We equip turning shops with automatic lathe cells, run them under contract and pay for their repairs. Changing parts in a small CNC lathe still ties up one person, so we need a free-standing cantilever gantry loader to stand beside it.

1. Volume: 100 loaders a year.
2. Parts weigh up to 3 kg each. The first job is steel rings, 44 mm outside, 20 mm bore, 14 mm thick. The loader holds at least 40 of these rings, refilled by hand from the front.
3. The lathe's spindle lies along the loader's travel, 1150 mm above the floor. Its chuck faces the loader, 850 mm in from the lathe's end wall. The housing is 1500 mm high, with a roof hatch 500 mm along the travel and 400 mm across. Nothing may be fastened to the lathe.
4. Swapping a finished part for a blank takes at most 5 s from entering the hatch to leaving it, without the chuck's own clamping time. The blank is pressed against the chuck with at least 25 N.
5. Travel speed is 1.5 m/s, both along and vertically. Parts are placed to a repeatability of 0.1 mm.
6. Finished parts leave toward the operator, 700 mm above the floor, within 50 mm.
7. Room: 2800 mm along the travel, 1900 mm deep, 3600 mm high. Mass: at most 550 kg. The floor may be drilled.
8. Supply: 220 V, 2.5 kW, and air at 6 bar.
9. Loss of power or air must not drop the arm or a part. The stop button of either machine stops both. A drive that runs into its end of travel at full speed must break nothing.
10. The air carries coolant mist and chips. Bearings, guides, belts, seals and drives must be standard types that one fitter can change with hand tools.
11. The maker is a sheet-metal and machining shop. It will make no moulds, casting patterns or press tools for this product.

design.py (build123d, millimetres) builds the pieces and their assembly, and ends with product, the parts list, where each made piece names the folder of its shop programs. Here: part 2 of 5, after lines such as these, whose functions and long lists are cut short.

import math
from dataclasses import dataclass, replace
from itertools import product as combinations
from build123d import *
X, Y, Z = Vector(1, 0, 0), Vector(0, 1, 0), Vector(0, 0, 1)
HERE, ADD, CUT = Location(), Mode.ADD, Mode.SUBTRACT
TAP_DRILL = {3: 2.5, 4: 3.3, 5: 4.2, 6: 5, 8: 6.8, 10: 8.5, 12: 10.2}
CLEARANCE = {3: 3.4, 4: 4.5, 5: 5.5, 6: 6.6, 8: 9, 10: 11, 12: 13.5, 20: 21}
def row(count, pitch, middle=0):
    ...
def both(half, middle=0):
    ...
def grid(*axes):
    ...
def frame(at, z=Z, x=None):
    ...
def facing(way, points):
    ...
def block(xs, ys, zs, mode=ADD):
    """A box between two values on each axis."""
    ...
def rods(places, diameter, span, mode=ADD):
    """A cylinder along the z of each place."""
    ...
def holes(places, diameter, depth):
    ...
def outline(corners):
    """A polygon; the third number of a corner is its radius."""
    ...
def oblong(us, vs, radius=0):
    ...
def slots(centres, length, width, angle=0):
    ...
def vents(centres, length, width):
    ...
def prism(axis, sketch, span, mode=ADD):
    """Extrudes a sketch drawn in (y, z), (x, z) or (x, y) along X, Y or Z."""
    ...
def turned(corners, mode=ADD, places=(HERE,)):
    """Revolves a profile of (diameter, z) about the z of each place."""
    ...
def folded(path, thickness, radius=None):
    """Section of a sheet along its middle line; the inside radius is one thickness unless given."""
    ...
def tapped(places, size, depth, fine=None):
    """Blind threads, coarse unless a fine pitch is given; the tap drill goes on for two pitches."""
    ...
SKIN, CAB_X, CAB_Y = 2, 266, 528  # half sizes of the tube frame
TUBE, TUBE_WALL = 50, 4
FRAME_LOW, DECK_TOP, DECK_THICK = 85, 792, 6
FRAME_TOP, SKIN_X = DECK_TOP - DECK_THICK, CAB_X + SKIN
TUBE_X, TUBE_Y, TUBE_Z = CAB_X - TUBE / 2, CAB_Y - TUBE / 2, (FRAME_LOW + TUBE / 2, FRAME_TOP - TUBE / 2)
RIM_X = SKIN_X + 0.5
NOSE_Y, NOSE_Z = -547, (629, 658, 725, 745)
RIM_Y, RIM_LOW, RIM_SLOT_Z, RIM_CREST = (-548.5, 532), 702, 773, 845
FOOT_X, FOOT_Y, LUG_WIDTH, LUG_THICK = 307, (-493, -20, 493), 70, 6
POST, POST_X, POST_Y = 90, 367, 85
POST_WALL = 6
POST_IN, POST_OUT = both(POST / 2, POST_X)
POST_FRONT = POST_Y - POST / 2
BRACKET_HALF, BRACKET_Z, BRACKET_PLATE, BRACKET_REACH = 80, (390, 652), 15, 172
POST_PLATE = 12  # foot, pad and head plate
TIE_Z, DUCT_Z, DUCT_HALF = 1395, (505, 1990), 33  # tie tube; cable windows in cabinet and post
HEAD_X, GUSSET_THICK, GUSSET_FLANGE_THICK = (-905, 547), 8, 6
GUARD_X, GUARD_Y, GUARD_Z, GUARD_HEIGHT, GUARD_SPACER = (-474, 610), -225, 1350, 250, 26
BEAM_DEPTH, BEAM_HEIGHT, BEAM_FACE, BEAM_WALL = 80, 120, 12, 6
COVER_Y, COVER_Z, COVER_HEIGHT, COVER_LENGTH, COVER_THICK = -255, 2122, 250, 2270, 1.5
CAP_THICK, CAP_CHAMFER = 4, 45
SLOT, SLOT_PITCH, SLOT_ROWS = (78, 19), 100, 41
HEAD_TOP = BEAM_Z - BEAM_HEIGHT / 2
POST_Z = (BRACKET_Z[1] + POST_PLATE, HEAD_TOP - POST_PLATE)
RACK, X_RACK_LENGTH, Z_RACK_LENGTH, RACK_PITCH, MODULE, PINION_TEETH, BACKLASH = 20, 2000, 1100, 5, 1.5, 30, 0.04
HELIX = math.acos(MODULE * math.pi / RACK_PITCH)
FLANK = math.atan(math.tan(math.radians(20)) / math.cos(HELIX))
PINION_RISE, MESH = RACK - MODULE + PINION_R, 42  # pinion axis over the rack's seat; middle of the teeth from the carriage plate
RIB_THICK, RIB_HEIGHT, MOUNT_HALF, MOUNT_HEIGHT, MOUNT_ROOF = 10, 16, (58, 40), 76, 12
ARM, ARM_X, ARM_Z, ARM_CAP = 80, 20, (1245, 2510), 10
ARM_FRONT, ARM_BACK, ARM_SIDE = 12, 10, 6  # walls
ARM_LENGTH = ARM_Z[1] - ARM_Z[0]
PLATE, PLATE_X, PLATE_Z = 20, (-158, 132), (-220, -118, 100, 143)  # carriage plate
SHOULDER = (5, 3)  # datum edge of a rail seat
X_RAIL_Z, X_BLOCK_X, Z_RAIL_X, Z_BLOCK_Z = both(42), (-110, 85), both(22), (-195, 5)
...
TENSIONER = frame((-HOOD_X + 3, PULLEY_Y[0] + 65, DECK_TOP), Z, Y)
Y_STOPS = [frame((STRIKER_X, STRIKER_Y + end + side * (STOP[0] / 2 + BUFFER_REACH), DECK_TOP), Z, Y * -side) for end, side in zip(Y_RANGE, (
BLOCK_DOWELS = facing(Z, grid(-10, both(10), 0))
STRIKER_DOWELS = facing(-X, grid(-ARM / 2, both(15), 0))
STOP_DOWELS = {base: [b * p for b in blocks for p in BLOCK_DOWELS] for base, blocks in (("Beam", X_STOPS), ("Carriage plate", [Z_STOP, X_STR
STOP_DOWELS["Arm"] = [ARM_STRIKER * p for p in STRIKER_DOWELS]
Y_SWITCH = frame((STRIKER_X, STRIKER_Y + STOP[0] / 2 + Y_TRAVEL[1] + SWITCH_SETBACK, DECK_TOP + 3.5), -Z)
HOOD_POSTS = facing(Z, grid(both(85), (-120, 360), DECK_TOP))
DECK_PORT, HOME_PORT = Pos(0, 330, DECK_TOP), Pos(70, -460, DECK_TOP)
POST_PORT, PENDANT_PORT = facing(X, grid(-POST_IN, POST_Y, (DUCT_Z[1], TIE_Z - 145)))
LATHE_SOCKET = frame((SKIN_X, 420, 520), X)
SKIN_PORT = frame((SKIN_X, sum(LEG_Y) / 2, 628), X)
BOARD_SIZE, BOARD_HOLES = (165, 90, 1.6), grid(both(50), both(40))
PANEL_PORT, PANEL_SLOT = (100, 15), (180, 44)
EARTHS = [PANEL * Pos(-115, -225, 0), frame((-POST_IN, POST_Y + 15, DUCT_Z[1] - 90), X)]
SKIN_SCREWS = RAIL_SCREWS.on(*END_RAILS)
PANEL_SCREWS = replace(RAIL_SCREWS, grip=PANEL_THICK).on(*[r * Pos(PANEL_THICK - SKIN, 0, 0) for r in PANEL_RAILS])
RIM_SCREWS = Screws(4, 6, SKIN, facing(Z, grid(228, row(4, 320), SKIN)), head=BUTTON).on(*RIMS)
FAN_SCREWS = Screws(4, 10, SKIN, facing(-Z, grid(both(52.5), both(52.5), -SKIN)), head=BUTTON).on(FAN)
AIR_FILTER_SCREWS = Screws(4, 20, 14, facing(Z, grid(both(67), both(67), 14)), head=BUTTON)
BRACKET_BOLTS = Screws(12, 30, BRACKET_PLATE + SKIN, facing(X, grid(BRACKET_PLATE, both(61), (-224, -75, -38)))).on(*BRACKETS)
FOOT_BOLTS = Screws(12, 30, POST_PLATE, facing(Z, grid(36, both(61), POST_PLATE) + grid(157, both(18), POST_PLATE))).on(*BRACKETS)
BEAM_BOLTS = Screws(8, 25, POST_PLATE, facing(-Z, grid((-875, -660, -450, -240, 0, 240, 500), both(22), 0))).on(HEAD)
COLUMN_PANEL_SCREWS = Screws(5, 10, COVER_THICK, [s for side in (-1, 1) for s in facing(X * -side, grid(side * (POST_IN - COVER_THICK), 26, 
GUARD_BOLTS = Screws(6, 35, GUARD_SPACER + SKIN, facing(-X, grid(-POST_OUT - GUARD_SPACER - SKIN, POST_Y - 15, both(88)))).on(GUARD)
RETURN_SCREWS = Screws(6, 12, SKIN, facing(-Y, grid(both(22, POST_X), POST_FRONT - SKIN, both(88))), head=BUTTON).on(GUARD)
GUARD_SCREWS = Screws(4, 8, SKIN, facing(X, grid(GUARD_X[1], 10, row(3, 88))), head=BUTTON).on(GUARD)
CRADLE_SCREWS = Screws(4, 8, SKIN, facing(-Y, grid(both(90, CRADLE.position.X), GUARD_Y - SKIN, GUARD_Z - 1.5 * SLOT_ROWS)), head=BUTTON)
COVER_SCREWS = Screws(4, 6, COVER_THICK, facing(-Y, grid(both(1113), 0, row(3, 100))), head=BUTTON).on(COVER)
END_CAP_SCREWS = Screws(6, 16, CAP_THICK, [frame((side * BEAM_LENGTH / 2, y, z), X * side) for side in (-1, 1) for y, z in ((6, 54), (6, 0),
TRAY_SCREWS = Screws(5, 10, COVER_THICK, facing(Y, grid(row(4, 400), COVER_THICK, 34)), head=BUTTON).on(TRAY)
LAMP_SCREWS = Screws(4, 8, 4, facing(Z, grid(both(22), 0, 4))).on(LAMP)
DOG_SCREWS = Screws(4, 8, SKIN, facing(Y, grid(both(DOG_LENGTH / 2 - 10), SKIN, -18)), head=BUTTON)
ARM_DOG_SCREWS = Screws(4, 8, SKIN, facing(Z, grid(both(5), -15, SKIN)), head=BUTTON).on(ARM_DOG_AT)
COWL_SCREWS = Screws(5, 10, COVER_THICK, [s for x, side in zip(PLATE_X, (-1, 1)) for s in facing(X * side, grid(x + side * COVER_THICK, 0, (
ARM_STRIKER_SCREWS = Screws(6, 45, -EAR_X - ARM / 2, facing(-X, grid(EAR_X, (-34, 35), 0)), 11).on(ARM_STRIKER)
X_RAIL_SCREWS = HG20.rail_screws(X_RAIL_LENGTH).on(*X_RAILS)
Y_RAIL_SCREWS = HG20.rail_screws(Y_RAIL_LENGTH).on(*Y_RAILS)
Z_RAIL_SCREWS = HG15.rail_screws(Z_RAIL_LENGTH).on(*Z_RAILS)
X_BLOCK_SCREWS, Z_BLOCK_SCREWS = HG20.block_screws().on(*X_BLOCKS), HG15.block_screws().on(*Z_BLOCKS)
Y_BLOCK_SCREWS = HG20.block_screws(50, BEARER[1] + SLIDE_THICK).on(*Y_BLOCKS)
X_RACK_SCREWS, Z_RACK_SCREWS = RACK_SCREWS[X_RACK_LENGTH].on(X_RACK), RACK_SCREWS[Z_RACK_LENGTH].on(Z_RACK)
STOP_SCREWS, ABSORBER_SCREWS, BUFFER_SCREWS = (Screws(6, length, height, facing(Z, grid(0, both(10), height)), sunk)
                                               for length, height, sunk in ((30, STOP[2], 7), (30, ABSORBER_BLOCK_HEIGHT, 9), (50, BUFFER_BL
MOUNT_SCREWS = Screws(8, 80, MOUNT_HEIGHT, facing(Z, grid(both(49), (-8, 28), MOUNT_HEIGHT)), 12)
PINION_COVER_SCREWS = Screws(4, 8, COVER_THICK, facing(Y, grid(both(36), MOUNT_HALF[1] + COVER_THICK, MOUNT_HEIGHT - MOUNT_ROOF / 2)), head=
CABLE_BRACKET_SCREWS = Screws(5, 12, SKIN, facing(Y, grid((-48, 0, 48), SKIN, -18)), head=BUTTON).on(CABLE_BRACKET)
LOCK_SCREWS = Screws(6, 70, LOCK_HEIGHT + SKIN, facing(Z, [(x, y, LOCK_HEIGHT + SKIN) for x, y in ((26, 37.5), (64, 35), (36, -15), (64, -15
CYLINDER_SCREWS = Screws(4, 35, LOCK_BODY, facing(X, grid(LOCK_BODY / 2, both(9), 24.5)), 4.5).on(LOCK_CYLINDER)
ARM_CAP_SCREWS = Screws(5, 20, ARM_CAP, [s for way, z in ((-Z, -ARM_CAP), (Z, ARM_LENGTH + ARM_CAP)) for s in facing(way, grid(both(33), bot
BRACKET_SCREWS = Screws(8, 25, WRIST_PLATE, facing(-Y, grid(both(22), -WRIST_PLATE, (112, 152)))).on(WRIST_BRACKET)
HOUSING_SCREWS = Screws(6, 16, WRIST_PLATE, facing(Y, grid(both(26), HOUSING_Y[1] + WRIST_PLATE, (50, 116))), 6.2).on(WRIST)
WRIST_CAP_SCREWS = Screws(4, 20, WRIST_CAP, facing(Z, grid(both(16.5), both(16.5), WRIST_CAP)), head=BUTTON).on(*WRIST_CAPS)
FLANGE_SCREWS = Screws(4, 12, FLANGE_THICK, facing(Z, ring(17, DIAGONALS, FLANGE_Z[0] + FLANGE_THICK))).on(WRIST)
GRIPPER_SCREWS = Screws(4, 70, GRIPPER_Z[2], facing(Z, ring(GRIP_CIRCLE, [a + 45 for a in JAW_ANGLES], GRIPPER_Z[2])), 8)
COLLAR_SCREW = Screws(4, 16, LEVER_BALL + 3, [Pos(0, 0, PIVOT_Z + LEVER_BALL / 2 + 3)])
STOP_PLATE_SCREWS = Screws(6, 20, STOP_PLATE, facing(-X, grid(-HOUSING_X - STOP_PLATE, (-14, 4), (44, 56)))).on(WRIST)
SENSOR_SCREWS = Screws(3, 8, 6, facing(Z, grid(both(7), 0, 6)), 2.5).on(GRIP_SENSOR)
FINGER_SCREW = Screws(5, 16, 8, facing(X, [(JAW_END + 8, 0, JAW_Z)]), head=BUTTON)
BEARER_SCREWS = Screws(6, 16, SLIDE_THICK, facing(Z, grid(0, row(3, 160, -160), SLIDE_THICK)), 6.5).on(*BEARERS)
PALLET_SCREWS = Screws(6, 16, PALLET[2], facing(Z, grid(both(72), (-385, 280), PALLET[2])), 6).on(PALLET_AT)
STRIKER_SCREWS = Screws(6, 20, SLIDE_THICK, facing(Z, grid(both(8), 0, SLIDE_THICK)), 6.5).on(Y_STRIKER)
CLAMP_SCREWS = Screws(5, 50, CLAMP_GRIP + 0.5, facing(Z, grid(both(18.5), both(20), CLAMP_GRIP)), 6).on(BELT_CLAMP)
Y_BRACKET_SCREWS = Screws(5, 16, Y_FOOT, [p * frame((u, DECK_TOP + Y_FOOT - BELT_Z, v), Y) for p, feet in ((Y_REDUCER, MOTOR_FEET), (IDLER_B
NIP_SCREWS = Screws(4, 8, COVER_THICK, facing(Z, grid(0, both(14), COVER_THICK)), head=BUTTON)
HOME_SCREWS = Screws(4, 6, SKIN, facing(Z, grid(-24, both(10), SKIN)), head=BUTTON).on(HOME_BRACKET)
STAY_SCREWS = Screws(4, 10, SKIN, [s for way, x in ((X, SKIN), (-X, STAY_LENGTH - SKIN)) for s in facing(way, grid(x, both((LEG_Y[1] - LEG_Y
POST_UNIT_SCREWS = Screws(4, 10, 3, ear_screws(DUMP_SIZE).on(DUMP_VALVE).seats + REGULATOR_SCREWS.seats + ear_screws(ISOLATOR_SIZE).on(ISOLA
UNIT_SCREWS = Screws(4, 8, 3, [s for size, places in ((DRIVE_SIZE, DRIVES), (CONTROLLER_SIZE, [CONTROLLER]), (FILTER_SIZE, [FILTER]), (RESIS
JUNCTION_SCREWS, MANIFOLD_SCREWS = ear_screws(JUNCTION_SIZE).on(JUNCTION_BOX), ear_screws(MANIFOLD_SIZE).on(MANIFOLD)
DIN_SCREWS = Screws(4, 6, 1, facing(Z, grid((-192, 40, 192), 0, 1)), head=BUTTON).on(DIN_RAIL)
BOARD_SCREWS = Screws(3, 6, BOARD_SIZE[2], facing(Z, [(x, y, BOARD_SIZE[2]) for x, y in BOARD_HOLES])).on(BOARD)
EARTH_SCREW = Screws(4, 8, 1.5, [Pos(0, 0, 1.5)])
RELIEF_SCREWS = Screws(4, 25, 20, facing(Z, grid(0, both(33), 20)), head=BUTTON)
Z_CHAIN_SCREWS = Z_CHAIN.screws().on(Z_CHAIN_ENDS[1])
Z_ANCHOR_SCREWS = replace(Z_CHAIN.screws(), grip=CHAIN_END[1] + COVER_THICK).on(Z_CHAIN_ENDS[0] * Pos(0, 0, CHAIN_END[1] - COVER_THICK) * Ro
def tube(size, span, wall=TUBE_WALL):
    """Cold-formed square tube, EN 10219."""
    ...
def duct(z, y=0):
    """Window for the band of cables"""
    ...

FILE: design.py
def make_post_pad():
    with BuildPart() as pad:
        block((-SKIN - POST_PLATE, -SKIN), both(BRACKET_HALF), (BRACKET_Z[0] - BRACKET_Z[1], 0))
        prism(X, duct(DUCT_Z[0] - BRACKET_Z[1]), (-SKIN - POST_PLATE, 0), CUT)
        BRACKET_BOLTS.tap(BRACKETS[0], POST_PLATE)
    return pad.part


def make_floor_pan():
    with BuildPart() as pan:
        block(both(CAB_X - TUBE - 2), both(TUBE_Y), (0, SKIN))
    return pan.part


def make_deck():
    with BuildPart() as deck:
        block(both(CAB_X), both(CAB_Y), (-DECK_THICK, 0))
        holes([DECK.inverse() * DECK_PORT], BAND_HOLE, DECK_THICK)  # cable ways
        holes([DECK.inverse() * HOME_PORT], LEAD_HOLE, DECK_THICK)
        holes([DECK.inverse() * p for p in HOOD_POSTS], 6, DECK_THICK)
        rods([DECK.inverse() * Y_SWITCH], 12, (0, SWITCH_LENGTH), CUT)  # M12 x 1
        dowel_holes("Deck", DECK, DECK_THICK)
        for screws in (RIM_SCREWS, HOME_SCREWS, BUFFER_SCREWS.on(*Y_STOPS), STOP_SCREWS.on(TENSIONER), Y_BRACKET_SCREWS):
            screws.tap(DECK, DECK_THICK)
    return deck.part


def side_skin():
    nose = NOSE_Y + SKIN / 2
    prism(X, outline([(-CAB_Y, FRAME_LOW), (CAB_Y, FRAME_LOW), (CAB_Y, DECK_TOP - 3), (nose, DECK_TOP - 3), (nose, NOSE_Z[1]), (-CAB_Y, NOSE_Z[0])]), (0, SKIN))
    for y in FOOT_Y:
        block((0, SKIN), both(LUG_WIDTH / 2 + 1, y), (FRAME_LOW, FRAME_LOW + TUBE + 2), CUT)


def make_left_skin():
    with BuildPart() as skin:
        side_skin()
        prism(X, duct(DUCT_Z[0], POST_Y), (0, SKIN), CUT)
        BRACKET_BOLTS.clear(SIDE_SKINS[0])
    return skin.part


def make_right_skin():
    with BuildPart() as skin:
        side_skin()
        BRACKET_BOLTS.clear(SIDE_SKINS[1])
        STAY_SCREWS.clinch(SIDE_SKINS[1])
        holes([SIDE_SKINS[1].inverse() * LATHE_SOCKET], 16.4, SKIN)
        holes([SIDE_SKINS[1].inverse() * SKIN_PORT], LEAD_HOLE, SKIN)  # conveyor lead
    return skin.part


def make_front_skin():
    face, low = -CAB_Y - SKIN / 2, FRAME_LOW - SKIN / 2
    with BuildPart() as skin:
        path = [(TUBE - CAB_Y, low), (face, low), *zip((face, NOSE_Y, NOSE_Y, face), NOSE_Z), (face, DECK_TOP - 3)]
        prism(X, folded(path, SKIN), both(CAB_X - 0.5))
        for x in both(TUBE_X):  # the return flange lies between the long rails
            block(both(TUBE / 2 + 2, x), (NOSE_Y, 0), (0, FRAME_LOW + SKIN + 1), CUT)
        SKIN_SCREWS.clear()
    return skin.part


def make_rear_cover():
    fan = FAN.position
    with BuildPart() as cover:
        block(both(SKIN_X), (CAB_Y, CAB_Y + SKIN), (FRAME_LOW, DECK_TOP - 13))  # short enough to slide down out of the rim
        holes(AIR_FILTERS, 114, SKIN)
        AIR_FILTER_SCREWS.on(*AIR_FILTERS).clinch()
        SKIN_SCREWS.clear()
        FAN_SCREWS.clear()
    return cover.part


def make_foot_lug():
    root, tip, side = CAB_X - FOOT_X, 22, (LUG_WIDTH - LUG_THICK) / 2
    with BuildPart() as lug:
        prism(X, folded([(-side, TUBE), (-side, LUG_THICK / 2), (side, LUG_THICK / 2), (side, TUBE)], LUG_THICK), (root, tip))
        prism(Y, outline([(root + SKIN, TUBE), (tip, 25), (tip, TUBE)]), both(LUG_WIDTH), CUT)
        Hole(CLEARANCE[20] / 2)
    return lug.part


def make_rim_side():
    with BuildPart() as rim:
        prism(Y, folded([(214, SKIN / 2), (RIM_X + SKIN / 2, SKIN / 2), (RIM_X + SKIN / 2, RIM_LOW - DECK_TOP)], SKIN), both(RIM_HALF))
        prism(X, slots(grid(row(6, 190), RIM_SLOT_Z - DECK_TOP), SLOT[0], 17), (RIM_X, RIM_X + SKIN), CUT)
        RIM_SCREWS.clear(RIM)
    return rim.part


def make_rim_end():
    side, low, crest = RIM_X + SKIN, RIM_LOW - DECK_TOP, RIM_CREST - DECK_TOP
    half = [(side, low), (side, SKIN, 4), (205, SKIN, 3), (205, crest, 4)]
    with BuildPart() as rim:
        prism(Y, outline(half + [(-c[0], *c[1:]) for c in half[::-1]]), (RIM_HALF, RIM_HALF + SKIN))
        for x in both(180):
            prism(Y, oblong(both(58, x), both(9, RIM_SLOT_Z - DECK_TOP), 4), (RIM_HALF, RIM_HALF + SKIN), CUT)
    return rim.part


def make_electrical_panel():
    with BuildPart() as panel:
        prism(Z, oblong(both(210), both(285), 5), (-PANEL_THICK, 0))
        prism(Z, slots([PANEL_PORT], *PANEL_SLOT), (-PANEL_THICK, 0), CUT)
        PANEL_SCREWS.clear(PANEL)
        holes(BOARD_SCREWS.at(BOARD_SIZE[2] + 10, PANEL), 3, PANEL_THICK)
        for screws in (UNIT_SCREWS, DIN_SCREWS, EARTH_SCREW.on(EARTHS[0])):
            screws.tap(PANEL, PANEL_THICK)
    return panel.part


def make_output_board():
    with BuildPart() as board:
        block(both(BOARD_SIZE[0] / 2), both(BOARD_SIZE[1] / 2), (0, BOARD_SIZE[2]))
        with Locations(*BOARD_HOLES):
            Hole(1.6)
    return board.part


# ================================================================ Column
def make_bracket_plate():
    with BuildPart() as plate:
        block((0, BRACKET_PLATE), both(BRACKET_HALF), (BRACKET_Z[0] - BRACKET_Z[1], 0))
        prism(X, duct(DUCT_Z[0] - BRACKET_Z[1]), (0, BRACKET_PLATE), CUT)
        BRACKET_BOLTS.clear(BRACKETS[0])
    return plate.part


def post_seat(span, start):
    block((start, BRACKET_REACH), both(BRACKET_HALF), span)
    prism(Z, oblong(both(22, POST_X - SKIN_X), both(DUCT_HALF), 8), span, CUT)


def make_bracket_shelf():
    with BuildPart() as shelf:
        post_seat((-BRACKET_PLATE, 0), BRACKET_PLATE)
        FOOT_BOLTS.tap(BRACKETS[0], BRACKET_PLATE)
    return shelf.part


def make_bracket_gusset():
    low, reach = BRACKET_Z[0] - BRACKET_Z[1], BRACKET_REACH - 4
    with BuildPart() as gusset:
        prism(Y, outline([(BRACKET_PLATE, low), (44, low), (reach, -107), (reach, -BRACKET_PLATE), (BRACKET_PLATE, -BRACKET_PLATE)]), both(GUSSET_THICK / 2))
    return gusset.part


def make_post_foot():
    with BuildPart() as foot:
        post_seat((0, POST_PLATE), 8)
        FOOT_BOLTS.clear(BRACKETS[0])
    return foot.part


def make_post_rib():
    with BuildPart() as rib:
        prism(X, outline([(POST / 2, 0), (BRACKET_HALF - 4, 0), (BRACKET_HALF - 4, 12), (POST / 2 + 8, 142), (POST / 2, 142)]), both(GUSSET_THICK / 2))
    return rib.part


def post(place):
    tube(POST, (0, POST_Z[1] - POST_Z[0]), POST_WALL)
    holes(facing(-Y, grid(both(28), -POST / 2, (130, 202))), 8.5, POST_WALL)  # for accessories
    COLUMN_PANEL_SCREWS.tap(place, POST_WALL)


def make_left_post():
    with BuildPart() as left:
        post(POSTS[0])
        holes([POSTS[0].inverse() * POST_PORT], BAND_HOLE, POST_WALL)  # for the band of cables
        holes([POSTS[0].inverse() * p for p in (DUMP_VALVE, ISOLATOR)], 24, POST_WALL)
        holes([POSTS[0].inverse() * PENDANT_PORT], LEAD_HOLE, POST_WALL)  # pendant lead
        for screws in (POST_UNIT_SCREWS, GUARD_BOLTS, EARTH_SCREW.on(EARTHS[1])):
            screws.tap(POSTS[0], POST_WALL)
    return left.part


def make_right_post():
    with BuildPart() as right:
        post(POSTS[1])
        RETURN_SCREWS.tap(POSTS[1], POST_WALL)
    return right.part


def make_tie_tube():
    with BuildPart() as tie:
        tube(TUBE, both(POST_IN))
    return tie.part


def make_head_plate():
    with BuildPart() as plate:
        block(HEAD_X, (-BEAM_DEPTH / 2, POST - BEAM_DEPTH / 2), (0, POST_PLATE))
        BEAM_BOLTS.clear(HEAD)
    return plate.part


def make_large_gusset():
    star = [(-512 + r * math.sin(math.radians(36 * k + 4)), -109 + r * math.cos(math.radians(36 * k + 4)), 2) for k, r in enumerate([56, 22] * 5)]
    window = [(-730, -42, 5), (-730, -68, 8), (-597, -133, 10), (-597, -42, 12)]
    with BuildPart() as gusset:
        prism(Y, outline([(HEAD_X[0], 0), (HEAD_X[0], -28), (GUSSET_TIP.X, GUSSET_TIP.Z), (GUSSET_ROOT.X, GUSSET_ROOT.Z), (-POST_OUT, 0)]), both(GUSSET_THICK / 2))
        prism(Y, outline(window), both(GUSSET_THICK), CUT)
        prism(Y, outline(star), both(GUSSET_THICK), CUT)
    return gusset.part


def make_gusset_flange():
    with BuildPart() as flange:
        block((0, round((GUSSET_ROOT - GUSSET_TIP).length) - 2), both(12.5), (0, GUSSET_FLANGE_THICK))
    return flange.part


def make_small_gusset():
    with BuildPart() as gusset:
        prism(Y, outline([(POST_OUT, 0), (POST_OUT, -230), (POST_OUT + 46, -230, 6), (HEAD_X[1] - 5, -35), (HEAD_X[1] - 5, 0)]), both(GUSSET_THICK / 2))
    return gusset.part


def make_column_panel():
    side, half = POST_IN - COVER_THICK / 2, 300
    with BuildPart() as panel:
        prism(Z, folded([(-side, 40), (-side, COVER_THICK / 2), (side, COVER_THICK / 2), (side, 40)], COVER_THICK), both(half))
        for z in ((-half, -half + 60), (200, half)):  # the flanges stop short of the cable ways
            for x in both(POST_IN):
                block(both(2 * COVER_THICK, x), (0, 40), z, CUT)
        COLUMN_PANEL_SCREWS.clear(COLUMN_PANEL)
    return panel.part


def make_guard():
    left, right, front, leg = GUARD_X[0] + SKIN / 2, GUARD_X[1] - SKIN / 2, GUARD_Y + SKIN / 2, -POST_OUT - GUARD_SPACER - SKIN / 2
    centres = [(x, z) for field in (-238, 432) for k, z in enumerate(row(5, SLOT_ROWS)) for x in row(2 + k % 2, SLOT_PITCH, field)]
    with BuildPart() as guard:
        prism(Z, folded([(leg, POST_Y + 10), (leg, 30), (left, front), (right, front), (right, POST_FRONT - 6)], SKIN), both(GUARD_HEIGHT / 2))
        prism(Y, vents(centres, 74, 15), (GUARD_Y, GUARD_Y + SKIN), CUT)
        GUARD_BOLTS.clear(GUARD)
        GUARD_SCREWS.clear(GUARD)
        CRADLE_SCREWS.clinch(GUARD)
    return guard.part


def make_guard_return():
    back, side = POST_FRONT - SKIN / 2, GUARD_X[1] - 1.5 * SKIN
    with BuildPart() as sheet:
        prism(Z, folded([(POST_IN + 10, back), (side, back), (side, -10)], SKIN), both(GUARD_HEIGHT / 2 - 5))
        RETURN_SCREWS.clear(GUARD)
        GUARD_SCREWS.clinch(GUARD)
    return sheet.part


def bush(outside, bore, length, edge=0.3):
    with BuildPart() as sleeve:
        turned([(bore, 0), (outside - 2 * edge, 0), (outside, edge), (outside, length - edge), (outside - 2 * edge, length), (bore, length)])
    return sleeve.part


def make_guard_spacer():
    return bush(28, CLEARANCE[6], GUARD_SPACER)


def make_pendant_cradle():
    back, lip = GUARD_Y - CRADLE.position.Y - SKIN / 2, -PENDANT[1] / 2 - 1.5 * SKIN
    with BuildPart() as cradle:
        prism(X, folded([(lip, 20), (lip, SKIN / 2), (back, SKIN / 2), (back, 100)], SKIN), both(105))
        CRADLE_SCREWS.clear(CRADLE)
    return cradle.part


# ================================================================ Beam
def dowel_holes(base, place, wall):
    holes([place.inverse() * p for p in STOP_DOWELS[base]], STOP_DOWEL[0] - DOWEL_TIGHT, wall)


BEAM_RIB, BEAM_DATUM = MESH + RACK / 2 - HG20.block[2], X_RAIL_Z[1] - HG20.rail[0] / 2


def make_beam():
    top, rib = BEAM_HEIGHT / 2, BEAM_RIB
    section = [(0, -top, 1), (BEAM_DEPTH, -top, 1), (BEAM_DEPTH, top, 3), (rib + RIB_THICK, top, 1), (rib + RIB_THICK, top + RIB_HEIGHT, 1), (rib, top + RIB_HEIGHT, 1), (rib, top), (0, top, 1)]
    with BuildPart() as beam:
        prism(X, outline(section), both(BEAM_HALF))
        block(both(BEAM_HALF), (-SHOULDER[1], 0), (BEAM_DATUM - SHOULDER[0], BEAM_DATUM))
        for void in ((BEAM_FACE - top, -BEAM_WALL / 2), (BEAM_WALL / 2, top - BEAM_WALL)):
            prism(X, oblong((BEAM_FACE, BEAM_DEPTH - BEAM_WALL), void, 2), both(BEAM_HALF), CUT)
        for screws in (X_RAIL_SCREWS, BEAM_BOLTS, ABSORBER_SCREWS.on(*X_STOPS)):
            screws.tap(BEAM, BEAM_FACE)
        X_RACK_SCREWS.tap(BEAM, RIB_THICK)
        END_CAP_SCREWS.tap(BEAM)
        TRAY_SCREWS.tap(BEAM, BEAM_WALL)
        DOG_SCREWS.on(*DOGS).tap(BEAM, BEAM_WALL)
        dowel_holes("Beam", BEAM, BEAM_FACE)
    return beam.part

def make_switch_dog():
    mid = SKIN / 2
    with BuildPart() as dog:
        prism(X, folded([(mid, -26), (mid, -mid), (DOG_REACH, -mid)], SKIN), both(DOG_LENGTH / 2))
        DOG_SCREWS.clear()
    return dog.part


def make_right_end_cap():
    front, side, half = COVER_THICK + CAP_THICK / 2, -CAP_THICK / 2, COVER_HEIGHT / 2 - 6
    back, sill = POST_FRONT + BEAM_DEPTH - COVER_Y, HEAD_TOP - COVER_Z - 5
    with BuildPart() as cap:
        prism(Z, folded([(-105, front), (side - CAP_CHAMFER, front), (side, front + CAP_CHAMFER), (side, back)], CAP_THICK), both(half))
        prism(X, outline([(65, -half), (back, -half), (back, sill), (back - BEAM_DEPTH - 10, sill)]), both(5), CUT)
        prism(X, outline([(65, half), (back, half), (back, sill + BEAM_HEIGHT + 10)]), both(5), CUT)
        END_CAP_SCREWS.clear(END_CAPS[1])
        COVER_SCREWS.tap(END_CAPS[1], CAP_THICK)
        LAMP_SCREWS.tap(END_CAPS[1], CAP_THICK)
    return cap.part


def make_left_end_cap():
    with BuildPart() as cap:
        mirror(make_right_end_cap(), Plane.YZ)
    return cap.part


def make_beam_cover():
    edge, face = (COVER_HEIGHT - COVER_THICK) / 2, COVER_THICK / 2
    centres = [(side * x, z) for side in (-1, 1) for k, z in enumerate(row(5, SLOT_ROWS)) for x in row(8, SLOT_PITCH, 693 - k % 2 * SLOT_PITCH / 2)]
    with BuildPart() as cover:
        prism(X, folded([(16, -edge), (face, -edge), (face, edge), (16, edge)], COVER_THICK, 4), both(COVER_LENGTH / 2))
        prism(Y, vents(centres, *SLOT), (0, COVER_THICK), CUT)
        COVER_SCREWS.clear(COVER)
    return cover.part


def make_cable_tray():
    mid = COVER_THICK / 2
    with BuildPart() as tray:
        prism(X, folded([(mid, 45), (mid, mid), (116, mid), (116, 30)], COVER_THICK), both(650))
        TRAY_SCREWS.clear(TRAY)
        RELIEF_SCREWS.on(RELIEFS[0]).clinch(TRAY)
        X_CHAIN.screws().on(X_CHAIN_ENDS[0]).clinch(TRAY)
    return tray.part


def make_stop_block():
    with BuildPart() as stop:
        block(both(STOP[0] / 2), both(STOP[1] / 2), (0, STOP[2]))
        STOP_SCREWS.clear()
        rods(BLOCK_DOWELS, STOP_DOWEL[0] + DOWEL_FREE, (0, STOP[2]), CUT)
        holes([frame((STOP[0] / 2, 0, STOP_HOLE_Z), X)], 6, STOP[0])
    return stop.part


def make_absorber_block():
    with BuildPart() as holder:
        block(ABSORBER_BLOCK_X, both(STOP[1] / 2), (0, ABSORBER_BLOCK_HEIGHT))
        ABSORBER_SCREWS.clear()
        rods(BLOCK_DOWELS, STOP_DOWEL[0] + DOWEL_FREE, (0, ABSORBER_BLOCK_HEIGHT), CUT)
        tapped([frame((ABSORBER_BLOCK_X[1], 0, ABSORBER_Z), X)], ABSORBER_D, ABSORBER_GRIP + 2 * ABSORBER_PITCH, ABSORBER_PITCH)  # M20 x 1.5
    return holder.part


def make_buffer_block():
    length, width, height = BUFFER_BLOCK
    with BuildPart() as holder:
        block(both(length / 2), both(width / 2), (0, height))
        BUFFER_SCREWS.clear()
        rods(BLOCK_DOWELS, STOP_DOWEL[0] + DOWEL_FREE, (0, height), CUT)
        holes([frame((length / 2, 0, BUFFER_Z), X)], BUFFER_STUD[0], length)  # M8
    return holder.part


# ================================================================ Carriage and arm
def make_carriage_plate():
    (left, right), (tongue, low, shoulder, top), half = PLATE_X, PLATE_Z, ARM / 2 + 2
    with BuildPart() as plate:
        prism(Y, outline([(left, low, 5), (-half, low, 12), (-half, tongue, 5), (half, tongue, 5), (half, low, 12), (right, low, 5),
                          (right, shoulder, 5), (-32, shoulder, 12), (-32, top, 5), (left, top, 5)]), both(PLATE / 2))
        X_BLOCK_SCREWS.clear(CARRIAGE)
        Z_BLOCK_SCREWS.clear(CARRIAGE)
        for screws in (MOUNT_SCREWS.on(*MOUNTS), STOP_SCREWS.on(X_STRIKER), BUFFER_SCREWS.on(Z_STOP), LOCK_SCREWS, CABLE_BRACKET_SCREWS):
            screws.tap(CARRIAGE, PLATE)
        rods([CARRIAGE.inverse() * s for s in (*Z_SWITCHES, Z_SLOW_SWITCH)], 12, (0, Z_SWITCH_LENGTH), CUT)  # M12 x 1 for the proximity switches
        dowel_holes("Carriage plate", CARRIAGE, PLATE)
        COWL_SCREWS.tap(CARRIAGE)
    return plate.part


def make_carriage_hood():
    left, right, back = PLATE_X[0] - COVER_THICK / 2, PLATE_X[1] + COVER_THICK / 2, PLATE / 2
    with BuildPart() as hood:
        prism(Z, folded([(left, back), (left, COWL_Y + COWL_CHAMFER), (left + COWL_CHAMFER, COWL_Y), (right, COWL_Y), (right, back)], COVER_THICK), COWL_Z[::2])
        block((left - SKIN, right + SKIN), (COWL_Y - SKIN, -70), COWL_Z[:2], CUT)  # over the Z drive
        COWL_SCREWS.clear(CARRIAGE)
        Z_ANCHOR_SCREWS.clear(CARRIAGE)
    return hood.part


def make_drive_mount():
    with BuildPart() as mount:
        block(both(MOUNT_HALF[0]), both(MOUNT_HALF[1]), (MOUNT_HEIGHT - MOUNT_ROOF, MOUNT_HEIGHT))
        for x in both(MOUNT_HALF[0] - 10):
            block(both(10, x), (-20, MOUNT_HALF[1]), (0, MOUNT_HEIGHT))
        holes([Pos(0, 0, MOUNT_HEIGHT)], 45, MOUNT_ROOF)
        holes([Pos(0, 0, MOUNT_HEIGHT)], LARGE.output[0], 4)  # pilot of a size 80 reducer
        LARGE.output_screws().clear(Pos(0, 0, -MOUNT_HEIGHT))
        MOUNT_SCREWS.clear()
        PINION_COVER_SCREWS.tap()
        holes([OILER], 8, 20)
    return mount.part


def make_pinion_cover():
    with BuildPart() as cover:
        prism(Y, oblong(both(MOUNT_HALF[0]), (0.5, MOUNT_HEIGHT), 3), (MOUNT_HALF[1], MOUNT_HALF[1] + COVER_THICK))
        PINION_COVER_SCREWS.clear()
    return cover.part


def make_pinion_washer():
    return bush(26, CLEARANCE[6], 3)


def make_cable_bracket():
    mid, top = SKIN / 2, X_CHAIN_ENDS[1].position.Z - CABLE_BRACKET.position.Z - SKIN / 2
    with BuildPart() as bracket:
        prism(X, folded([(mid, -26), (mid, -mid), (142, -mid), (142, top), (226, top)], SKIN), both(58))
        rods([CABLE_BRACKET.inverse() * s for s in (X_SWITCH, X_SLOW_SWITCH)], 12.4, (0, SWITCH_LENGTH), CUT)
        CABLE_BRACKET_SCREWS.clear(CABLE_BRACKET)
        for screws in (JUNCTION_SCREWS, RELIEF_SCREWS.on(RELIEFS[1]), X_CHAIN.screws().on(X_CHAIN_ENDS[1])):
            screws.clinch(CABLE_BRACKET)
    return bracket.part


def make_lock_housing():
    with BuildPart() as housing:
        prism(Z, oblong(LOCK_X, LOCK_Y, 6), (0, LOCK_HEIGHT))
        prism(Z, PAWL_GUIDE * oblong((-5, 40), both(PAWL_HALF + 0.05)), (MESH - RACK / 2, LOCK_HEIGHT), CUT)  # guide of the pawl
        prism(Z, PAWL_GUIDE * oblong((33, 66.5), both(17), 4.5), (MESH - LOCK_BODY / 2, LOCK_HEIGHT), CUT)  # pocket of the cylinder
        LOCK_SCREWS.clear(LOCK)
        CYLINDER_SCREWS.tap(LOCK)
    return housing.part


def make_lock_cover():
    with BuildPart() as cover:
        prism(Z, oblong(LOCK_X, LOCK_Y, 6), (LOCK_HEIGHT, LOCK_HEIGHT + SKIN))
        rods([LOCK.inverse() * LOCK_CYLINDER * frame((0, 0, 14), X)], 14, (0, LOCK_BODY), CUT)  # over the cylinder's port and switch
        LOCK_SCREWS.clear(LOCK)
    return cover.part


def tooth_gaps(centres, pitch, module, flank, backlash):
    """Tooth spaces of a rack whose pitch line is v = 0 and whose teeth point to +v."""
    half = lambda v: pitch / 4 + backlash / 2 + v * math.tan(flank)
    root, tip = -1.25 * module, 1.1 * module
    with BuildSketch() as sketch:
        with Locations(*[(u, 0) for u in centres]):
            Polygon((-half(root), root), (half(root), root), (half(tip), tip), (-half(tip), tip), align=None)
    return sketch.sketch


def make_lock_pawl():
    gaps, lead = row(PAWL_GAPS, RACK_PITCH), Vector(0, -math.tan(HELIX), 1) * 16
    shoulders = [oblong(both(10, side * (gaps[-1] + 10)), both(1.25 * MODULE)) for side in (-1, 1)]
    nose, heel = grid(0, both(PAWL_HALF / math.cos(FLANK))), [tuple((PAWL_SLANT * Pos(PAWL_LENGTH, y, 0)).position)[:2] for y in both(PAWL_HALF)]
    with BuildPart() as pawl:
        prism(Z, outline([*heel, *nose[::-1]]), (0.05 - RACK / 2, LOCK_HEIGHT - MESH - 0.3))
        for sketch in (tooth_gaps(gaps, RACK_PITCH, MODULE, FLANK, 0.2), *shoulders):
            extrude(frame(X * MODULE - lead, Z, Y) * sketch, 2 * lead.length, dir=lead, mode=CUT)
        tapped([PAWL_SLANT * frame((PAWL_LENGTH, 0, 0), X)], 6, 10)
    return pawl.part


ARM_RIB, ARM_DATUM = ARM / 2 + HG15.block[2] - MESH - RACK / 2, Z_RAIL_X[1] - HG15.rail[0] / 2


def make_arm():
    half, rib = ARM / 2, ARM_RIB
    section = [(-half, -half, 3), (half, -half, 3), (half, rib - RIB_THICK, 1), (half + RIB_HEIGHT, rib - RIB_THICK, 1), (half + RIB_HEIGHT, rib, 1), (half, rib), (half, half, 1), (-half, half, 1)]
    with BuildPart() as arm:
        prism(Z, outline(section), (0, ARM_LENGTH))
        block((ARM_DATUM - SHOULDER[0], ARM_DATUM), (half, half + SHOULDER[1]), (0, ARM_LENGTH))
        prism(Z, oblong(both(half - ARM_SIDE), (ARM_FRONT - half, half - ARM_BACK), 8), (0, ARM_LENGTH), CUT)
        Z_RAIL_SCREWS.tap(ARM_AT, ARM_BACK)
        Z_RACK_SCREWS.tap(ARM_AT, RIB_THICK)
        BRACKET_SCREWS.tap(ARM_AT, ARM_FRONT)
        ARM_CAP_SCREWS.tap(ARM_AT)
        MANIFOLD_SCREWS.tap(ARM_AT, ARM_SIDE)
        Z_CHAIN_SCREWS.tap(ARM_AT, ARM_SIDE)
        ARM_STRIKER_SCREWS.tap(ARM_AT)
        dowel_holes("Arm", ARM_AT, ARM_SIDE)
        holes([ARM_AT.inverse() * p for p in BRACKET_DOWELS], 6 - DOWEL_TIGHT, ARM_FRONT)
        holes([ARM_AT.inverse() * p for p in ARM_PORTS], ARM_HOLE, ARM_SIDE)
    return arm.part


def make_arm_cap():
    """Closes the arm; the upper one's ear passes a limit switch and lands on a buffer, so the arm can't drop out"""
    half = ARM / 2
    with BuildPart() as cap:
        prism(Z, outline([(-half, -half, 3), (half, -half, 3), (half, half - 0.5, 2), (-44, half - 0.5, 3), (-50, EAR_Y, 3), (EAR_X, EAR_Y, 5), (EAR_X, EAR_Y - BUFFER, 5), (-half, -25, 5)]), (0, ARM_CAP))
        ARM_CAP_SCREWS.clear(ARM_CAPS[0])
        ARM_DOG_SCREWS.tap(ARM_CAPS[1], ARM_CAP)
    return cap.part


def make_arm_dog():
    """Carries on the face of the upper cap's ear, and its flag runs ahead of it, so limit and slow-down switch stay covered down into the buffer"""
    (width, foot, height), mid = ARM_DOG, SKIN / 2
    (outer, inner), bridge, tip = both(width / 2, FLAG_X), height - width, -ARM_CAP - FLAG_DROP
    with BuildPart() as dog:
        prism(X, folded([(-foot, mid), (-mid, mid), (-mid, height)], SKIN), both(width / 2))
        prism(Y, outline([(outer, tip, 2), (inner, tip, 2), (inner, bridge, 2), (0, bridge), (0, height), (outer, height, 2)]), (-SKIN, 0))
        ARM_DOG_SCREWS.clear(ARM_DOG_AT)
    return dog.part


def make_arm_striker():
    """Passes the reference switch and meets a buffer at the top of the stroke"""
    half = ARM / 2
    with BuildPart() as striker:
        corners = [(-half, -42, 1), (-half, half, 1), (-50, EAR_Y, 2), (EAR_X, EAR_Y, 2), (EAR_X, -42, 1)]
        prism(Z, outline(corners), both(ARM_STRIKER_HEIGHT / 2))
        ARM_STRIKER_SCREWS.clear(ARM_STRIKER)
        rods(STRIKER_DOWELS, STOP_DOWEL[0] + DOWEL_FREE, (0, ARM_STRIKER_SCREWS.grip), CUT)
    return striker.part


# ================================================================ Wrist
def make_wrist_bracket():
    corner = lambda x, z: tuple((Rot(0, WRIST_TILT, 0) * Pos(x, 0, z)).position)[::2]
    near, far = HOUSING_Z
    with BuildPart() as bracket:
        corners = [(-ARM / 2, 165, 5), (-ARM / 2, ARM_Z[0] - WRIST_Z, 3), (*corner(-HOUSING_X - 14, near), 12), (*corner(HOUSING_X, near), 2), (*corner(HOUSING_X, far), 2), (ARM / 2, 165, 5)]
        prism(Y, outline(corners), (-WRIST_PLATE, 0))
        BRACKET_SCREWS.clear(WRIST_BRACKET)
        HOUSING_SCREWS.clear(WRIST_BRACKET)
        rods([WRIST_BRACKET.inverse() * p for p in BRACKET_DOWELS], 6 + BRACKET_FREE, (0, WRIST_PLATE), CUT)
    return bracket.part


def make_wrist_housing():
    (near, far), front, rear = HOUSING_Z, SEATS[6804], SEATS[6801]
    seats = [(0, near), (front + 1, near), (front, near + 0.5), (front, near + 7), (28, near + 7), (28, near + 9), (18.5, near + 9), (18.5, REAR_BEARING_Z), (rear, REAR_BEARING_Z),
             (rear, REAR_BEARING_Z + 5), (30, REAR_BEARING_Z + 5), (30, far), (0, far)]  # bearings 6804 and 6801
    with BuildPart() as housing:
        block(both(HOUSING_X), HOUSING_Y, HOUSING_Z)
        turned(seats, CUT)
        holes([WRIST.inverse() * WRIST_CAPS[0]], LINER_D, 2 * HOUSING_X)
        WRIST_CAP_SCREWS.tap(WRIST)
        HOUSING_SCREWS.tap(WRIST)
        STOP_PLATE_SCREWS.tap(WRIST)
    return housing.part


def make_wrist_cap():
    """A closed cylinder that slides over one end of the piston, so that no seal passes the shaft's bore."""
    mouth, floor = LINER_Z
    with BuildPart() as cap:
        prism(Z, oblong(both(22), both(22), 3), (0, WRIST_CAP))
        rods([HERE], LINER_D - 0.05, (mouth, 0))
        turned([(0, mouth), (WRIST_BORE + 1.6, mouth), (WRIST_BORE, mouth + 0.8), (WRIST_BORE, floor), (0, floor)], CUT)
        holes([CAP_PORT], TAP_DRILL[3], 8)
        holes([CAP_PORT], 3, 4)
        WRIST_CAP_SCREWS.clear(WRIST_CAPS[0])
    return cap.part


def make_stop_plate():
    """Carries a shock absorber and a sensor for each end of the swing; the head's pin comes to rest on the absorber's hard nose."""
    (low, high), wing, top = both(10, STOP_PIN_Z), SENSOR_Y + 8, 64
    front, back = HOUSING_Y[0], HOUSING_Y[1] - 1
    with BuildPart() as plate:
        corners = [(-wing, low, 3), (wing, low, 3), (wing, high, 3), (back, high, 6.5), (back, top, 3), (front, top, 3), (front, high, 6.5), (-wing, high, 3)]
        prism(X, outline(corners), (-HOUSING_X - STOP_PLATE, -HOUSING_X))
        rods(DAMPERS, 10, (0, DAMPER_LENGTH), CUT)  # M10 x 1
        rods(WRIST_SENSORS, 8, (0, SENSOR_LENGTH), CUT)  # M8 x 1
        STOP_PLATE_SCREWS.clear(WRIST)
    return plate.part


def seal_groove(diameter, floor, z, width=2.6):
    return [(diameter, z - width / 2), (floor, z - width / 2), (floor, z + width / 2), (diameter, z + width / 2)]


RACK_FLAT = 21.7


def make_rack_piston():
    d, line = WRIST_BORE - 0.06, WRIST_R - BORE_Y
    grooves = [c for z in PISTON_SEAL_Z for c in seal_groove(d, WRIST_BORE - 3.4, z)]
    with BuildPart() as piston:
        turned([(0, -PISTON_HALF), (d - 1, -PISTON_HALF), (d, 0.5 - PISTON_HALF), *grooves, (d, PISTON_HALF - 0.5), (d - 1, PISTON_HALF), (0, PISTON_HALF)])
        block((-d, line - WRIST_MODULE), both(d), both(RACK_FLAT), CUT)
        gaps = tooth_gaps(row(RACK_GAPS, math.pi * WRIST_MODULE), math.pi * WRIST_MODULE, WRIST_MODULE, math.radians(20), WRIST_BACKLASH)
        extrude(Plane((line, 0, 0), x_dir=Z, z_dir=-Y) * gaps, d, both=True, mode=CUT)
    return piston.part


def gear(teeth, radius, module, flank, backlash, first=0):
    """Involute wheel; the middle of its first tooth lies at the angle first."""
    base, root, tip = radius * math.cos(flank), radius - 1.25 * module, radius + module
    involute = lambda a: math.tan(a) - a
    half = lambda r: math.pi / 2 / teeth - backlash / 2 / radius + involute(flank) - involute(math.acos(min(base / r, 1)))
    at = lambda r, a: (r * math.cos(a), r * math.sin(a))
    radii = (max(base, root), radius, tip)
    with BuildSketch() as sketch:
        with BuildLine():
            for k in range(teeth):
                a, step = math.radians(first) + k * math.tau / teeth, math.tau / teeth
                for side in (-1, 1):
                    ThreePointArc(*[at(r, a + side * half(r)) for r in radii])
                    Line(at(root, a + side * half(root)), at(radii[0], a + side * half(radii[0])))
                ThreePointArc(at(tip, a - half(tip)), at(tip, a), at(tip, a + half(tip)))
                Line(at(root, a + half(root)), at(root, a + step - half(root)))
        make_face()
    return sketch.sketch


SHAFT_THREAD = (REAR_BEARING_Z + 6, HOUSING_Z[1] - 1)


def make_wrist_shaft():
    low, high, near, end = FLANGE_Z[0], FLANGE_Z[0] + FLANGE_THICK, HOUSING_Z[0], SHAFT_THREAD[1]
    tip = 2 * (WRIST_R + WRIST_MODULE)
    with BuildPart() as shaft:
        turned([(SHAFT_BORE, low), (FLANGE_D - 0.64, low), (FLANGE_D - 0.04, low + 0.3), (FLANGE_D - 0.04, high), (23, high), (23, near), (20 + TIGHT, near), (20 + TIGHT, near + 7.5), (tip, near + 8.5),
                (tip, WRIST_FACE[0] - 11), (13.6, WRIST_FACE[0] - 11), (13.6, REAR_BEARING_Z - 0.2), (12, REAR_BEARING_Z - 0.2), (12, end - 0.7), (10.6, end), (SHAFT_BORE, end)])
        prism(Z, gear(WRIST_TEETH, WRIST_R, WRIST_MODULE, math.radians(20), WRIST_BACKLASH, 90), WRIST_FACE)
        Hole(SHAFT_BORE / 2)
        FLANGE_SCREWS.clear(WRIST)
        rods([FLANGE_DOWEL], 5, (0, high - low), CUT)
    return shaft.part


BLOCK_PORT_Z = -2


def make_gripper_block():
    side, top = GRIPPER_BASE * math.sqrt(2), FLANGE_Z[1]
    with BuildPart() as head:
        prism(Y, outline([(0, -side, 1), (side, 0, 1), (side, NECK_Z), (-side, NECK_Z), (-side, 0, 1)]), both(GRIPPER_D / 2))
        rods([HERE], NECK_D, (NECK_Z, top))
        rods([frame((0, 0, BLOCK_PORT_Z), Y)], 16, both(GRIPPER_D), CUT)
        holes([Pos(0, 0, top)], FLANGE_D, top - FLANGE_Z[0])
        holes([Pos(0, 0, top)], 12, top - BLOCK_PORT_Z)
        holes([WRIST.inverse() * g for g in GRIPPERS], 20, 3)
        holes([FLANGE_DOWEL], 5 - DOWEL_TIGHT, 8)
        rods([STOP_PIN_AT], STOP_PIN[0] - DOWEL_TIGHT, (STOP_PIN_AT.position.Y, STOP_PIN[1]), CUT)
        FLANGE_SCREWS.tap(WRIST)
        GRIPPER_SCREWS.on(*GRIPPERS).tap(WRIST)
    return head.part


# ================================================================ Three-jaw gripper
def make_gripper_cylinder():
    top = GRIPPER_Z[0]
    with BuildPart() as body:
        turned([(0, -2.5), (19, -2.5), (19.96, -2), (19.96, 0), (GRIPPER_D, 0), (GRIPPER_D, top), (GRIPPER_BORE + 1, top), (GRIPPER_BORE, top - 1), (GRIPPER_BORE, GRIP_FLOOR), (0, GRIP_FLOOR)])
        block(both(GRIPPER_D), (GRIP_FLAT, GRIPPER_D), (0, top), CUT)
        SENSOR_SCREWS.tap()
        holes(GRIP_PORTS, TAP_DRILL[3], 12)
        holes(GRIP_PORTS, 3, 5)
        GRIPPER_SCREWS.clear()
    return body.part


PISTON_Z = (GRIP_FLOOR + GRIP_STROKE, 11, 18, PIVOT_Z - LEVER_BALL / 2)  # foot, faces and rod end
GRIP_SEAL_Z = (14.5, 29.3, 32)  # piston, support and rod seals


def make_gripper_piston():
    (foot, low, high, end), d, rod = PISTON_Z, GRIPPER_BORE - 0.08, ROD_D - 0.06
    with BuildPart() as piston:
        turned([(0, foot), (ROD_D, foot), (ROD_D, low), (d - 1, low), (d, low + 0.5), *seal_groove(d, GRIPPER_BORE - 3.4, GRIP_SEAL_Z[0]), (d, high),
                (MAGNET[1] - 0.1, high), (MAGNET[1] - 0.1, high + MAGNET[2]), (rod, high + MAGNET[2]), (rod, end - 0.3), (rod - 0.6, end), (0, end)])
        COLLAR_SCREW.tap()
    return piston.part


def make_rod_collar():
    low, high = both(LEVER_BALL / 2, PIVOT_Z)
    with BuildPart() as collar:
        turned([(4.2, low), (6.6, low), (6.6, high), (ROD_D - 0.3, high), (ROD_D - 0.3, high + 3), (4.2, high + 3)])
    return collar.part


def star_slots(length, width, radius, angle):
    with BuildSketch() as sketch:
        with PolarLocations(radius, len(JAW_ANGLES)):
            SlotOverall(length, width, rotation=angle)
    return sketch.sketch


def lever_slots():
    return star_slots(30, LEVER_THICK + 0.2, 14.7, 0)


def make_gripper_support():
    """Closes the cylinder, guides the rod and seats the lever pins."""
    (low, top, _), stop, spigot = GRIPPER_Z, PISTON_Z[2] + MAGNET[2] + GRIP_STROKE, GRIPPER_BORE - 0.05
    with BuildPart() as support:
        turned([(ROD_D, stop), (22, stop), (22, 26.5), (spigot - 0.6, 26.5), (spigot, 26.8), *seal_groove(spigot, GRIPPER_BORE - 3.4, GRIP_SEAL_Z[1]), (spigot, low), (GRIPPER_D, low),
                (GRIPPER_D, top), (ROD_D, top), *seal_groove(ROD_D, ROD_D + 3.4, GRIP_SEAL_Z[2])[::-1]])
        prism(Z, lever_slots(), (PIVOT_Z - 7.5, top), CUT)
        prism(Z, star_slots(LEVER_PIN[1] + 4.4, LEVER_PIN[0] + 0.05, PIVOT_R, 90), (PIVOT_Z - 2, top), CUT)
        holes([GRIP_DOWEL], 3, 6)
        GRIPPER_SCREWS.clear()
    return support.part


def make_gripper_head():
    _, low, top = GRIPPER_Z
    with BuildPart() as head:
        turned([(17, low), (GRIPPER_D, low), (GRIPPER_D, top - 1.5), (GRIPPER_D - 3, top), (0, top), (0, top - 3), (17, top - 3)])
        rods([Rot(0, 0, a) * frame((0, 0, JAW_Z), X) for a in JAW_ANGLES], JAW_D, (0, GRIPPER_D), CUT)
        prism(Z, lever_slots(), (low, low + 11), CUT)
        rods([GRIP_DOWEL], 3, (0, 6), CUT)
        holes(PUSHER_GUIDES, *PUSHER_GUIDE)
        rods(PUSHER_GUIDES, 9, (low - PUSHER_Z, -PUSHER_GUIDE[1]), CUT)
        GRIPPER_SCREWS.clear()
    return head.part

def make_elbow_lever(hole=LEVER_HOLE):
    with BuildSketch() as shape:
        Circle(4)
        with Locations((-LEVER_IN, 0), (0, LEVER_UP)):
            Circle((LEVER_BALL - LEVER_PLAY) / 2)
        add(outline([(-LEVER_IN, -1.6), (0, -2.2), (2.4, 0), (1.4, LEVER_UP), (-1.4, LEVER_UP), (-2.4, 2.2, LEVER_FILLET), (-LEVER_IN, 1.6)]))
        offset(amount=1.6)
        offset(amount=-1.6)
        Circle(hole / 2, mode=CUT)
    with BuildPart() as lever:
        prism(Y, shape.sketch, both(LEVER_THICK / 2))
    return lever.part


FINGER_WIDTH = 10
FINGER_PLAY = 0.06  # of its ground flanks in the jaw's slot


def make_jaw(d=JAW_D - JAW_PLAY):
    with BuildPart() as jaw:
        turned([(0, 8), (d - 1, 8), (d, 8.5), (d, JAW_END + 2), (0, JAW_END + 2)], places=[frame((0, 0, 0), X)])
        block(both(LEVER_BALL / 2, PIVOT_R), both(d), (-d, -2), CUT)  # for the lever
        block((JAW_END, JAW_END + 2), both((FINGER_WIDTH + FINGER_PLAY) / 2), both(d), CUT)
        FINGER_SCREW.tap(Pos(0, 0, JAW_Z))
    return jaw.part


def make_finger(width=FINGER_WIDTH):
    heel, back = GRIPPER_Z[2] + 0.1, JAW_END + 8
    with BuildPart() as finger:
        corners = [(JAW_END, JAW_Z - 7), (back, JAW_Z - 7, 1), (back, 77, 3), (33, 83, 3), (29, FINGER_TIP, 1), (25, FINGER_TIP), (24, FINGER_TIP - 1.5), (24, heel), (JAW_END, heel, 2.1)]
        prism(Y, outline(corners), both(width / 2))
        rods(facing(Y, grid(22.15, 0, row(5, 3, FINGER_TIP - 9.5))), 4.6, both(width), CUT)  # serrations
        FINGER_SCREW.clear()
    return finger.part


def make_pusher():
    """Sprung star between the fingers: it seats the blank in the chuck as the jaws open"""
    with BuildSketch() as star:
        Circle(18)
        with PolarLocations(PUSHER_R / 2, len(PUSHER_GUIDES), 60):
            SlotCenterToCenter(PUSHER_R, 12)
        Circle(11, mode=CUT)
    with BuildPart() as pusher:
        prism(Z, star.sketch, (PUSHER_Z, PUSHER_Z + PUSHER_THICK))
        rods(PUSHER_GUIDES, 4, (0, PUSHER_THICK), CUT)  # M4
    return pusher.part


def make_pusher_spring():
    with BuildPart() as spring:
        rods([HERE], PUSHER_SPRING["outer"], (0, PUSHER_SPRING["fitted_length"]))
        Hole(PUSHER_SPRING["outer"] / 2 - PUSHER_SPRING["wire"])
    return spring.part


# ================================================================ Pallet table
def make_rail_bar():
    with BuildPart() as bar:
        block(both(Y_RAIL_LENGTH / 2), both(BAR[0] / 2), (0, BAR[1]))
        block(both(Y_RAIL_LENGTH / 2), (HG20.rail[0] / 2, BAR[0] / 2), (0, BAR[1] + SHOULDER[1]))
        Y_RAIL_SCREWS.tap(RAIL_BARS[0])
    return bar.part


def make_bearer():
    with BuildPart() as bearer:
        block(both(BEARER[0] / 2), both(SLIDE_HALF), (-BEARER_NOSE, 0))
        block(both(BEARER[0] / 2), [y - SLIDE.position.Y for y in BEARER_Y], (-BEARER[1], 0))
        Y_BLOCK_SCREWS.clear(BEARERS[0])
        BEARER_SCREWS.tap(BEARERS[0], BEARER_NOSE)
    return bearer.part


def make_slide_plate():
    with BuildPart() as slide:
        prism(Z, oblong(both(Y_RAIL_X[1] + BEARER[0] / 2 + 3), both(SLIDE_HALF), 5), (0, SLIDE_THICK))
        for y in both(162):  # lightening windows
            prism(Z, oblong(both(100), both(142, y), 25), (0, SLIDE_THICK), CUT)
        for screws in (Y_BLOCK_SCREWS, BEARER_SCREWS, STRIKER_SCREWS, CLAMP_SCREWS):
            screws.clear(SLIDE)
        PALLET_SCREWS.tap(SLIDE, SLIDE_THICK)
        holes([SLIDE.inverse() * p for p in PALLET_DOWELS], 8 - DOWEL_TIGHT, SLIDE_THICK)
    return slide.part


def make_pallet():
    front, rear = (PALLET_AT.inverse() * p for p in PALLET_DOWELS)
    with BuildPart() as pallet:
        prism(Z, oblong(both(PALLET[0] / 2), both(PALLET[1] / 2), 20), (0, PALLET[2]))
        with Locations(*STUD_GRID):
            Hole(3)  # M6
        rods([front], PALLET_SLOT[1], (0, PALLET[2]), CUT)
        prism(Z, slots([rear], *PALLET_SLOT, 90), (0, PALLET[2]), CUT)
        PALLET_SCREWS.clear(PALLET_AT)
    return pallet.part


STUD_THREAD = (-9.5, -1.8)


def make_pallet_stud():
    tip, neck = STUD_THREAD
    with BuildPart() as stud:
        turned([(0, tip), (4.6, tip), (6, tip + 0.7), (6, neck), (4.5, neck), (4.5, 0), (30, 0), (30, STUD_COLLAR), (19.6, STUD_COLLAR), (19.6, STUD_COLLAR + 2),
                (17, STUD_COLLAR + 7), (15, 40), (12, 45), (8, 47), (0, 47)])  # only a short land locates the blank, so a tilted one can't wedge
        rods([frame((0, 0, STUD_COLLAR / 2), X)], 5, both(15), CUT)  # for a tommy bar
    return stud.part


def y_bracket(top, length, width):
    foot = DECK_TOP - BELT_Z
    block(both(Y_BRACKET_HALF), (foot, top), (-SMALL.plate, 0))
    block(length, (foot, foot + Y_FOOT), width)


def make_motor_bracket():
    with BuildPart() as bracket:
        y_bracket(Y_TOPS[0], (-50, Y_BRACKET_HALF), (-53, 0))
        NIP_SCREWS.on(NIP_GUARDS[0]).tap(Y_REDUCER)
        holes([HERE], SMALL.output[0], SMALL.plate)  # pilot of a size 60 reducer
        SMALL.output_screws().clear()
        Y_BRACKET_SCREWS.clear(Y_REDUCER)
    return bracket.part
